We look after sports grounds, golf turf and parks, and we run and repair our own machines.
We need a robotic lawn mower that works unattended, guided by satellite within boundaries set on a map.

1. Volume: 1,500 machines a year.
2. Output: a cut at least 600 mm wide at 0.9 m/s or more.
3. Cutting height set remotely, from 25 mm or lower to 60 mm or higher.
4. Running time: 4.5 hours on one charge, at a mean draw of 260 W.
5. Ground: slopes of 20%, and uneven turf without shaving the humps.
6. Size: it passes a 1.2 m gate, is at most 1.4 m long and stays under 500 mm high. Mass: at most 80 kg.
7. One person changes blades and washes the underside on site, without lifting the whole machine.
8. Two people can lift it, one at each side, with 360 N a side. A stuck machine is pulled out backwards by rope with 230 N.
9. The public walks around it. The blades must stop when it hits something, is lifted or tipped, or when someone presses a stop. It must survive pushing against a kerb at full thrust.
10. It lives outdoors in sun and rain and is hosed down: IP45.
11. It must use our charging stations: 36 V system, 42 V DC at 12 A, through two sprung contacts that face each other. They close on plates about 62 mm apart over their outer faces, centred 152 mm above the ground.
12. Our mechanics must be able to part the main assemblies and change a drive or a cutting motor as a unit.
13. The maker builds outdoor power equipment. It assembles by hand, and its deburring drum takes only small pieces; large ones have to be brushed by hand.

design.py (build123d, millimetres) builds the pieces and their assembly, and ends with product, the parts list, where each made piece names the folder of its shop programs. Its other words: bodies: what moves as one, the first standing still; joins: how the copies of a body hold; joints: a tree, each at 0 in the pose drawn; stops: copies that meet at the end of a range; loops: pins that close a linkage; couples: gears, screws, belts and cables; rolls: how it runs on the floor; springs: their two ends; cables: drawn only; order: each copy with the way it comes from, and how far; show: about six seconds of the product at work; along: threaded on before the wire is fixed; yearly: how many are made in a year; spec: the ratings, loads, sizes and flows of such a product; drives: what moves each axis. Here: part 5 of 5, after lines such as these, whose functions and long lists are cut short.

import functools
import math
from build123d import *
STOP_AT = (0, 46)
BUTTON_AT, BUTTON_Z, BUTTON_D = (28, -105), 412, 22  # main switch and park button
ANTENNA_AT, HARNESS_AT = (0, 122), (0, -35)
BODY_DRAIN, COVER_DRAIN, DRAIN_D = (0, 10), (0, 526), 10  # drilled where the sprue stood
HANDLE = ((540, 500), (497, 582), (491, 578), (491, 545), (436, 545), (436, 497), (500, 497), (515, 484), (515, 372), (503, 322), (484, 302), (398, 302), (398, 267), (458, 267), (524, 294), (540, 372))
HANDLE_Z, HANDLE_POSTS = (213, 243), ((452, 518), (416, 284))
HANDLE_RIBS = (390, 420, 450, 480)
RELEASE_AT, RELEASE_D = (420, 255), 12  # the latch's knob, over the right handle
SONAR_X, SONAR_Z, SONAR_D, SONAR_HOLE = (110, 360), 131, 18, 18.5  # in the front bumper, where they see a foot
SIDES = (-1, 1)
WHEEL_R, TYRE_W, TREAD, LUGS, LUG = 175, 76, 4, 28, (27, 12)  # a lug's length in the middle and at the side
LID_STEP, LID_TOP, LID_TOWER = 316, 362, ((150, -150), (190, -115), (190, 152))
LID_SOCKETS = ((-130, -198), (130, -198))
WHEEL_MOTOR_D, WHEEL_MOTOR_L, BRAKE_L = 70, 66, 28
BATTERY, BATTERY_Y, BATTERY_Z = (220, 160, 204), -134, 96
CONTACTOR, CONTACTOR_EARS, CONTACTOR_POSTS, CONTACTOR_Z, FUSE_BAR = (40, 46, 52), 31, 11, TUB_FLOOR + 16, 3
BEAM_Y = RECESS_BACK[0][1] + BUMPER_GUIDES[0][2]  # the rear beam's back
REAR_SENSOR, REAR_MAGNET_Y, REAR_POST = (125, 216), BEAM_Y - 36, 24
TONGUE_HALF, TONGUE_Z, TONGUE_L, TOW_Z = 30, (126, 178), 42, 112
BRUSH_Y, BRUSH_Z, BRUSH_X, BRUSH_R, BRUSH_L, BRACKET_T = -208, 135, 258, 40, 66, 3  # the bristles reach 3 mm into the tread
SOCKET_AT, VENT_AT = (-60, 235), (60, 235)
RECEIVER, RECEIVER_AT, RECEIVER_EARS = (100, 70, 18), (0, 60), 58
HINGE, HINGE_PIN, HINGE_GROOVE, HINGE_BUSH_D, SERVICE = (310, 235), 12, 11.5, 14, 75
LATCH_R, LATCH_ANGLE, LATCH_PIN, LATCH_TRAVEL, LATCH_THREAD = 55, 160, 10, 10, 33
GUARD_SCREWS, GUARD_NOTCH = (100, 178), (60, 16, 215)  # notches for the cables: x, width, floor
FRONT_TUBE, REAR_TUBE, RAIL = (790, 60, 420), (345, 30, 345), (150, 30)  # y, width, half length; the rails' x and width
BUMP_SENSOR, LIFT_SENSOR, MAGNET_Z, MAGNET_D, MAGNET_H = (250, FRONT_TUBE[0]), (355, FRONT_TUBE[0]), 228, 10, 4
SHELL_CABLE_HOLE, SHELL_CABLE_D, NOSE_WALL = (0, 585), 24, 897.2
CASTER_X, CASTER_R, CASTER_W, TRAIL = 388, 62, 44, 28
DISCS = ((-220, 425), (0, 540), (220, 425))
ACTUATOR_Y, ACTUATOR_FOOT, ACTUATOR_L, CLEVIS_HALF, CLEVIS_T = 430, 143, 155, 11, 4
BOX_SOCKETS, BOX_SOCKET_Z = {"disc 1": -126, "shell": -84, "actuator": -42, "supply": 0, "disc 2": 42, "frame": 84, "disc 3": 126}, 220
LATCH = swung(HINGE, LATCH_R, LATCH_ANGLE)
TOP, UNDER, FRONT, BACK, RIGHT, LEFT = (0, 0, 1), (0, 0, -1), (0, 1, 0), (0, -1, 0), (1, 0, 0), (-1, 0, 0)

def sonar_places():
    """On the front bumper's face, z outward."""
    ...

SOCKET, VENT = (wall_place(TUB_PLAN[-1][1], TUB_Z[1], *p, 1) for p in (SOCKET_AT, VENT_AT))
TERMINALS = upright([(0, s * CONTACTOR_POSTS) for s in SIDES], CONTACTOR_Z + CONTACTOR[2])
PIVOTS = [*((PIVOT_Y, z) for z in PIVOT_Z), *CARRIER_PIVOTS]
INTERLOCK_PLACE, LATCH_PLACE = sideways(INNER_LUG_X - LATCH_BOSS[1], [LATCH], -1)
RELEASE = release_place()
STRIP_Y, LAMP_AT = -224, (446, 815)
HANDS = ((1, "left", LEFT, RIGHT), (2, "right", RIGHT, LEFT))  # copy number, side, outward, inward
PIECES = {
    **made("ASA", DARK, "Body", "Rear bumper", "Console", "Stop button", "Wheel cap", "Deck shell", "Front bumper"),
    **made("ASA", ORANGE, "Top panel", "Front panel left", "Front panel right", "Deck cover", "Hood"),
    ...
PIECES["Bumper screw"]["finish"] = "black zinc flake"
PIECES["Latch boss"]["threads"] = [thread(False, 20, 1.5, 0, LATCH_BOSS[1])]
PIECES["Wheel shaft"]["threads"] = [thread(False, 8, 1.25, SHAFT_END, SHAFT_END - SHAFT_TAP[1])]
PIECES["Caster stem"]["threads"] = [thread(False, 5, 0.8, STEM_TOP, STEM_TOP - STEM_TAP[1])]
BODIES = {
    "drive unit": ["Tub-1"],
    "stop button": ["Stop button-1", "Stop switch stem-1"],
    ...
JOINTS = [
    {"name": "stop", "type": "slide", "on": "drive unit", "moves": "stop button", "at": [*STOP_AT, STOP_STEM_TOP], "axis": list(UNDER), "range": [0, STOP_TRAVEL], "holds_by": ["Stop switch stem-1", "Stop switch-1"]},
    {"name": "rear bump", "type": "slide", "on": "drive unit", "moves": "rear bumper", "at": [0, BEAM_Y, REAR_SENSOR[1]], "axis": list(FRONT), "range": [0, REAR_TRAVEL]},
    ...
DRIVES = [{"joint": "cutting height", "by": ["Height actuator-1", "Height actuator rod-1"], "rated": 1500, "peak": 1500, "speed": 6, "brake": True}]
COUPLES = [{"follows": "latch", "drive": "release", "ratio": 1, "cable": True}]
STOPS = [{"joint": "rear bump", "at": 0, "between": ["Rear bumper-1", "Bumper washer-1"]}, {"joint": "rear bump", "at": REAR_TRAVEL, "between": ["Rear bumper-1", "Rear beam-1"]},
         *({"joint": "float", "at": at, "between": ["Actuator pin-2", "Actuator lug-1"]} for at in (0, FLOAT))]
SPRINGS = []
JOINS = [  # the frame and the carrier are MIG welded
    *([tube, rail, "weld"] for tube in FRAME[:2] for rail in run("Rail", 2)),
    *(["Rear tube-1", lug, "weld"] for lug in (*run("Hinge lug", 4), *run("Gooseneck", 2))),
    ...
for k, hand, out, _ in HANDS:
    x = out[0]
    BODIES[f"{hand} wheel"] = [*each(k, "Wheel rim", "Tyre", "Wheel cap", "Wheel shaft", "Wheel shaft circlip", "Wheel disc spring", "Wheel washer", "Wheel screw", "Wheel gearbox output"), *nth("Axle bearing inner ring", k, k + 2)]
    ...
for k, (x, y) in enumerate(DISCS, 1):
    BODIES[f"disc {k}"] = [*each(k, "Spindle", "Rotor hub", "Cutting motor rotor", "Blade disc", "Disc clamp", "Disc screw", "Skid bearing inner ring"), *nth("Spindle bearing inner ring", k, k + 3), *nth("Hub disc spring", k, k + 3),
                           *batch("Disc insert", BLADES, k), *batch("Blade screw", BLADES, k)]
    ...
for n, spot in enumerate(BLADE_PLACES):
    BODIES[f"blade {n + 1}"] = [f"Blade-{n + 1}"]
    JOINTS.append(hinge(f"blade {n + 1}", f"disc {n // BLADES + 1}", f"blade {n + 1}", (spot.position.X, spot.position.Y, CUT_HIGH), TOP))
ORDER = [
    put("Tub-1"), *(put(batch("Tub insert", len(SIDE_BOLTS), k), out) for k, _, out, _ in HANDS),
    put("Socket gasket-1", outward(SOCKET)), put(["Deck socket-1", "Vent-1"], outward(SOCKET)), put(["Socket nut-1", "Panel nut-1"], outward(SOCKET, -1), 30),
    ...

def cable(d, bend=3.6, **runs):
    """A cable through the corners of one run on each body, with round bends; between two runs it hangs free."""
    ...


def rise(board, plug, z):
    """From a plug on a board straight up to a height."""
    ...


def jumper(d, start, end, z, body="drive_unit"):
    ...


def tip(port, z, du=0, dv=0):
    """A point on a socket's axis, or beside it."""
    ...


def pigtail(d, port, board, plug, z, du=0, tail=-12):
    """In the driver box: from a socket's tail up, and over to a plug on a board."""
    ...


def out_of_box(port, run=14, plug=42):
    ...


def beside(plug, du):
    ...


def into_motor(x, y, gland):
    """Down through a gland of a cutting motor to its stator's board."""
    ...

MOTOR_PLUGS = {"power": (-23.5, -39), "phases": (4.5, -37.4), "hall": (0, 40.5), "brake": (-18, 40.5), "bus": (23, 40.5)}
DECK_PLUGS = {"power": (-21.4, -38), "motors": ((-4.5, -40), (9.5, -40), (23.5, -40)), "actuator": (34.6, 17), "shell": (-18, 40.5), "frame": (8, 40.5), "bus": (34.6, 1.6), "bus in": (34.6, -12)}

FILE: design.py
MAIN_PLUGS = {"battery": (-80.4, -36), "charge": (-32.5, -39), "rail": (-60.4, 38), "wheels": ((-79.5, 39), (-38.5, 39)), "contactor": (-72, 2), "brushes": ((-18, 40.5), (1, 40.5)), "lamp": (16, 40.5),
              "stop": (29, 40.5), "buttons": (43, 40.5), "cells": (55, 40.5), "bump": (70, 40.5), "receiver": (92, 22), "deck bus": (92, 7.6), "wheel bus": ((92, -6.8), (92, -21.2))}
MAIN, DECK, CUTTERS = 0, 4, (3, 5, 6)  # which board is which
BATTERY_PLUG, FUSE_TOP, TONGUE_MIDDLE = (BATTERY_Y + BATTERY[1] / 2 + 12, BATTERY_Z + BATTERY[2] - 32), TERMINALS[1].position.Z + 28, sum(TONGUE_Z) / 2
MINUS_X, MINUS_Z = -7, BATTERY_PLUG[1] + 9  # where the deck's minus lead leaves the battery's plug
CONSOLE_PLUG, LID_TAIL = (HARNESS_AT[1] - 22, LID_TOP + 26), LID_TOP - 12
BOWDEN = [tip(LATCH_PLACE, 38), (GUARD_NOTCH[0] - 4, *LATCH), (GUARD_NOTCH[0] - 4, RELEASE_AT[0] - 40, LATCH[1]), (120, *RELEASE_AT), tip(RELEASE, -90), tip(RELEASE, -40)]
SONAR_TAILS = sorted((tip(p, -18) for p in sonar_places()), key=lambda p: p.X)

# Rails: battery, 36 V, 80 A fuse in the pack. Drive rail, 36 V 60 A at all drives' peaks, through the sealed contactor (100 A) to the fuse block:
#   40 A to the deck (39 A peak; 6 mm2, plugs 45 A; a 15 A fuse for each cutting motor), 30 A to the main board (a 15 A fuse for each wheel, 5 A for the brushes).
#   The deck's minus returns to the battery by a 6 mm2 lead of its own; that of the wheels and brushes through the main board.
#   A transistor precharges the rail through 12 ohms; the controller reads it, and does not start on a welded contactor.
#   Standing supply, 36 V behind the main board's 20 A fuse; charged through both contacts and an ideal diode, 42 V 12 A; the contacts are dead when undocked.
#   12 V 3 A and 3.3 V on the main board: contactor, receiver, rear sensors, tail lamp, buzzer, logic. The main switch turns this converter off, and all with it: 0.4 mA remain.
#   12 V 3 A and 3.3 V on the deck board: actuator, sensors, corner lamps.
# Stop: one contact of the button drops the contactor; the other drops RUN, a core of the bus cables. Without RUN each motor board shorts its motor and lets its
#   brake close, with no program. The cutting motors get RUN through the interlock switch too, which is shut only with the deck down.
# Each wheel motor (9 A peak), its Hall encoder and its brake: a motor board in the tub, three leads. Each cutting motor (13 A peak) and its Hall encoder:
#   a motor board in the driver box, two leads. Brush motors and encoders, rear bump sensors and contacts: main board, through the lid's side sockets. Stop switch,
#   buttons, tail lamp and antenna: through the console socket. Actuator and its potentiometer, lift and bump sensors, interlock, sonars and corner lamps: deck board.
# One CAN bus joins all boards, and passes in the deck's cable. Within a metre of a sonar's echo, and in reverse, the mower creeps at 0.3 m/s (3 J); in reverse the discs stand.
CABLES = [
    # in the tub
    cable(10, drive_unit=[(0, *BATTERY_PLUG), (0, 0, BATTERY_PLUG[1]), tip(TERMINALS[0], 3.3)]),
    cable(7, drive_unit=[(-13, *BATTERY_PLUG), (-13, 0, BATTERY_PLUG[1]), *rise(MAIN, MAIN_PLUGS["battery"], BATTERY_PLUG[1])[::-1]]),
    cable(3, drive_unit=[(12, *BATTERY_PLUG), (12, 0, BATTERY_PLUG[1]), *rise(MAIN, MAIN_PLUGS["cells"], 215)[::-1]]),
    cable(8, drive_unit=[(0, 38, FUSE_TOP), (0, 38, 215), *rise(MAIN, MAIN_PLUGS["rail"], 215)[::-1]]),
    cable(10, drive_unit=[(0, 61, FUSE_TOP), (0, 61, SOCKET_AT[1]), (SOCKET_AT[0], 90, SOCKET_AT[1]), tip(SOCKET, -14)]),
    cable(4.4, drive_unit=[(MINUS_X, BATTERY_PLUG[0], MINUS_Z), (MINUS_X, 0, MINUS_Z), (SOCKET_AT[0] - 8, 80, MINUS_Z), (SOCKET_AT[0] - 8, 115, SOCKET_AT[1]), tip(SOCKET, -14, -8)]),
    cable(3, drive_unit=[*rise(MAIN, MAIN_PLUGS["contactor"], 135), (-12, 70, 135), (-12, CONTACTOR[1] / 2, 135)]),
    cable(3, drive_unit=[*rise(MAIN, MAIN_PLUGS["deck bus"], SOCKET_AT[1]), (SOCKET_AT[0] + 8, 115, SOCKET_AT[1]), tip(SOCKET, -14, 8)]),
    cable(4, drive_unit=[*rise(MAIN, MAIN_PLUGS["receiver"], 310), (30, 125, 345), (30, RECEIVER_AT[1] + RECEIVER[1] / 2, 345)]),
    cable(3, drive_unit=[(-3, RECEIVER_AT[1] - RECEIVER[1] / 2, 341), (-3, 8, 341), (-3, -12, 328), (-3, HARNESS_AT[1], 328), (-3, HARNESS_AT[1], LID_TAIL)]),
    *(cable(3, drive_unit=[*rise(MAIN, MAIN_PLUGS[plug], z), (u, HARNESS_AT[1] + v, z + 20), (u, HARNESS_AT[1] + v, LID_TAIL)]) for plug, z, u, v in (("stop", 300, 0, 3), ("buttons", 294, 3, 0), ("lamp", 288, 0, -3))),
    # from the console plug: stop switch, antenna, tail lamp
    cable(3, drive_unit=[(3, *CONSOLE_PLUG), (3, -70, CONSOLE_PLUG[1]), (32, -70, 392), (32, -10, 396), (9, 12, 396), (9, STOP_AT[1] - 14, 396)]),
    cable(3, drive_unit=[(-3, *CONSOLE_PLUG), (-3, -70, CONSOLE_PLUG[1]), (-32, -70, 392), (-32, -25, 399), (0, -8, 399), (*BODY_DRAIN, 399), (*BODY_DRAIN, 372), (0, ANTENNA_AT[1] - 6, 372)]),
    cable(2.5, drive_unit=[(0, *CONSOLE_PLUG), (0, -152, 387), (0, -205, 367), (0, STRIP_Y + 4.5, 361.5)]),
    # to the deck
    cable(12, drive_unit=[tip(SOCKET, 38), tip(SOCKET, 58)], deck=[(SOCKET_AT[0], 325, 230), (SOCKET_AT[0], 490, 220), *out_of_box("supply", 45, 38)[::-1]]),
    *(pigtail(4.4, "supply", DECK, beside(DECK_PLUGS["power"], s * 3.6), 254, s * 4, -14) for s in SIDES),
    *(pigtail(3, port, DECK, DECK_PLUGS[plug], z, tail=tail) for port, plug, z, tail in (("supply", "bus in", 247, -14), ("actuator", "actuator", 247, -12), ("frame", "frame", 244, -12), ("shell", "shell", 247, -12))),
    cable(4, deck=[*out_of_box("actuator"), (-42, 555, 236), (-42, 510, 236)], actuator=[(-27, ACTUATOR_Y + 38, 217), (-17, ACTUATOR_Y + 38, 217)]),
    cable(4, deck=[tip(INTERLOCK_PLACE, 16), (-GUARD_NOTCH[0], *LATCH), (-GUARD_NOTCH[0], 420, LATCH[1]), (-70, 520, 236), (-70, 566, 240), (50, 566, 240), *out_of_box("frame", 34)[::-1]]),
    cable(5, deck=BOWDEN), cable(1.5, 12, latch=[tip(LATCH_PLACE, z) for z in (14, 16)], deck=BOWDEN, release=[tip(RELEASE, z) for z in (-39, -28)]),  # the latch's Bowden cable: sheath and wire
    cable(3, deck=[*out_of_box("shell"), (-212, 590, 228), (-212, 790, 204), (-212, 832, 204), (-190, 870, 150), (-190, 870, SONAR_Z), SONAR_TAILS[1] - (0, 14, 0), SONAR_TAILS[1]]),
    *(cable(3, deck=[a, a - (0, 12, 0), b - (0, 12, 0), b]) for a, b in zip(SONAR_TAILS, SONAR_TAILS[1:])),
]
for k, s in enumerate(SIDES):
    wheel, (x, y), out = 1 + k, LID_SOCKETS[k], LID_STEP + 25
    lead = x + s * 22  # where the angled plug ends
    CABLES += [
        jumper(6, (MAIN, MAIN_PLUGS["wheels"][k]), (wheel, MOTOR_PLUGS["power"]), 150),
        jumper(3, (MAIN, MAIN_PLUGS["wheel bus"][k]), (wheel, MOTOR_PLUGS["bus"]), 158),
        cable(6, drive_unit=[*rise(wheel, MOTOR_PLUGS["phases"], 130), (s * 100, 85, WHEEL_R), (s * 100, WHEEL_MOTOR_D / 2, WHEEL_R)]),
        cable(3, drive_unit=[*rise(wheel, MOTOR_PLUGS["hall"], WHEEL_R), (s * 70, 105, WHEEL_R), (s * 70, WHEEL_MOTOR_D / 2, WHEEL_R)]),
        cable(3, drive_unit=[*rise(wheel, MOTOR_PLUGS["brake"], 165), (s * 42, 100, WHEEL_R), (s * 42, WHEEL_MOTOR_D / 2 - 4, WHEEL_R)]),
        *(cable(d, drive_unit=[*rise(MAIN, plug, z), (x + s * u, 0, z), (x + s * u, y + v, z), (x + s * u, y + v, LID_STEP - 12)])
          for d, plug, z, u, v in ((3.6, MAIN_PLUGS["brushes"][k], 252, 2, 2), (3.2, MAIN_PLUGS["charge"], 242, 2, -2), (2.5, MAIN_PLUGS["bump"], 260, -2.5, 0))),
        cable(3, drive_unit=[(s * 2, *CONSOLE_PLUG), (s * 2, -66, CONSOLE_PLUG[1]), (s * BUTTON_AT[0], -80, 398), (s * BUTTON_AT[0], BUTTON_AT[1] + BUTTON_D / 2, 398)]),
        cable(3.6, drive_unit=[(lead, y + 2, out), (s * 166, y + 2, out), (s * 183, BRUSH_Y, out), (s * 183, BRUSH_Y, BRUSH_Z + 17.5)]),
        cable(3.2, drive_unit=[(lead, y - 2, out), (s * 164, y - 2, out), (s * 181, -222, out), (s * 181, -222, 250), (s * 150, -238, 185), (s * 120, -235, TONGUE_MIDDLE),
                               (s * 2.5, -235, TONGUE_MIDDLE), (s * 2.5, BEAM_Y - 12, TONGUE_MIDDLE), (s * 22.7, BEAM_Y - 26, TONGUE_MIDDLE - 8)]),
        cable(2.5, drive_unit=[(lead, y, out - 3), (s * 162, y, out - 3), (s * 178, -232, out - 3), (s * 178, -232, 255), *((s * REAR_SENSOR[0], BEAM_Y - 12, z) for z in (255, REAR_SENSOR[1] + 7.5))]),
        *(cable(3, deck=[*out_of_box("frame", run), (s * at[0], 604 - run, 232), (s * at[0], 750, 212), (s * at[0], at[1] - 7.5, 212)]) for at, run in ((BUMP_SENSOR, 12), (LIFT_SENSOR, 16))),
        cable(2.5, deck=[*out_of_box("shell", 19), *((s * 3, SHELL_CABLE_HOLE[1], z) for z in (234, 274)), (s * 150, 720, 272), (s * 444, 720, 272), (s * LAMP_AT[0], 740, 228), (s * LAMP_AT[0], LAMP_AT[1] - 30, 222.5)]),
    ]
for k, (board, outlet, (x, y)) in enumerate(zip(CUTTERS, DECK_PLUGS["motors"], DISCS), 1):
    bow = [(x * 0.85, y + 105, BOX_SOCKET_Z), (x * 0.9, y + 75, 240)] if x else [(72, y + 5, 224), (66, y - 22, 232), (38, y - 22, 236)]  # slack for the carrier's whole travel
    CABLES += [
        *(jumper(3, (DECK, beside(outlet, s * 2.5)), (board, beside(MOTOR_PLUGS["power"], s * 2.5)), 253.5 + s * 1.6, "deck") for s in SIDES),  # 1.5 mm2
        *(pigtail(2.5, f"disc {k}", board, beside(MOTOR_PLUGS["phases"], n * 7.5), 250, n * 3) for n in (-1, 0, 1)),  # 1 mm2
        pigtail(3, f"disc {k}", board, MOTOR_PLUGS["hall"], 254),
        jumper(3, (DECK, DECK_PLUGS["bus"]), (board, MOTOR_PLUGS["bus"]), 240, "deck"),
        cable(4.6, deck=[*out_of_box(f"disc {k}", 12), *bow], carrier=into_motor(x, y, 0)),
        cable(3, deck=[*out_of_box(f"disc {k}", 8), *((u, v + 14, w + 3) for u, v, w in bow)], carrier=into_motor(x, y, 1)),
    ]

SPIN = {f"disc {k}": 2160 for k in (1, 2, 3)}
product = {
    "name": "Robotic lawn mower",
    "yearly": 1500,
    "pieces": PIECES,
    "bodies": BODIES,
    "joins": JOINS,
    "joints": JOINTS,
    "loops": [{"between": ["lower link", "carrier"], "at": [0, *PIVOTS[2]], "axis": list(RIGHT)},
              {"between": ["actuator rod", "hanger"], "at": [0, ACTUATOR_Y, ACTUATOR_FOOT], "axis": list(RIGHT)}],
    "couples": COUPLES,
    "stops": STOPS,
    "springs": SPRINGS,
    "drives": DRIVES,
    "rolls": {"along": list(FRONT), "wheels": [[f"{hand} {joint}", f"{tyre}-{k}"] for k, hand, _, _ in HANDS for joint, tyre in (("wheel", "Tyre"), ("caster", "Caster tyre"))]},
    "cables": CABLES,
    "order": ORDER,
    "show": [{"light": True, "move": {"cutting height": 40, "float": 0, **{name: 720 for name in SPIN}}, "seconds": 1},
             {"move": {"roll": 700, "left brush": 1800, "right brush": 1800, **SPIN}, "seconds": 2.2, "steady": True},
             {"move": {"cutting height": 0, "float": 0, "left swivel.turn": 90, "right swivel.turn": 90}, "seconds": 0.8},
             {"move": {"release": LATCH_TRAVEL}, "seconds": 0.3},
             {"move": {"service": SERVICE}, "seconds": 1.4},
             {"move": {"release": 0}, "seconds": 0.3}],
    "spec": {"size": [1080, 1240, 440], "grams": 72000, "run_hours": 4.5, "use": "outdoor, wet",
             "ip": 45,
             "volts": 36, "watts": 260, "rpm": 2600,
             "loads": [{"on": "Caster fork-2", "newtons": 460, "way": list(BACK), "at": [CASTER_X, FRONT_TUBE[0] - TRAIL, CASTER_R]},  # both wheels' peak pull against a kerb
                       {"on": "Handle right-1", "newtons": 360, "way": list(TOP), "at": [HANDLE[0][0] - 12, HANDLE_RIBS[1], HANDLE_Z[0]]},  # half the machine's weight
                       {"on": "Rear beam-1", "newtons": 230, "way": list(BACK), "at": [0, BEAM_Y - 21, TOW_Z]}]},  # the rated pull, at the towing eye
}
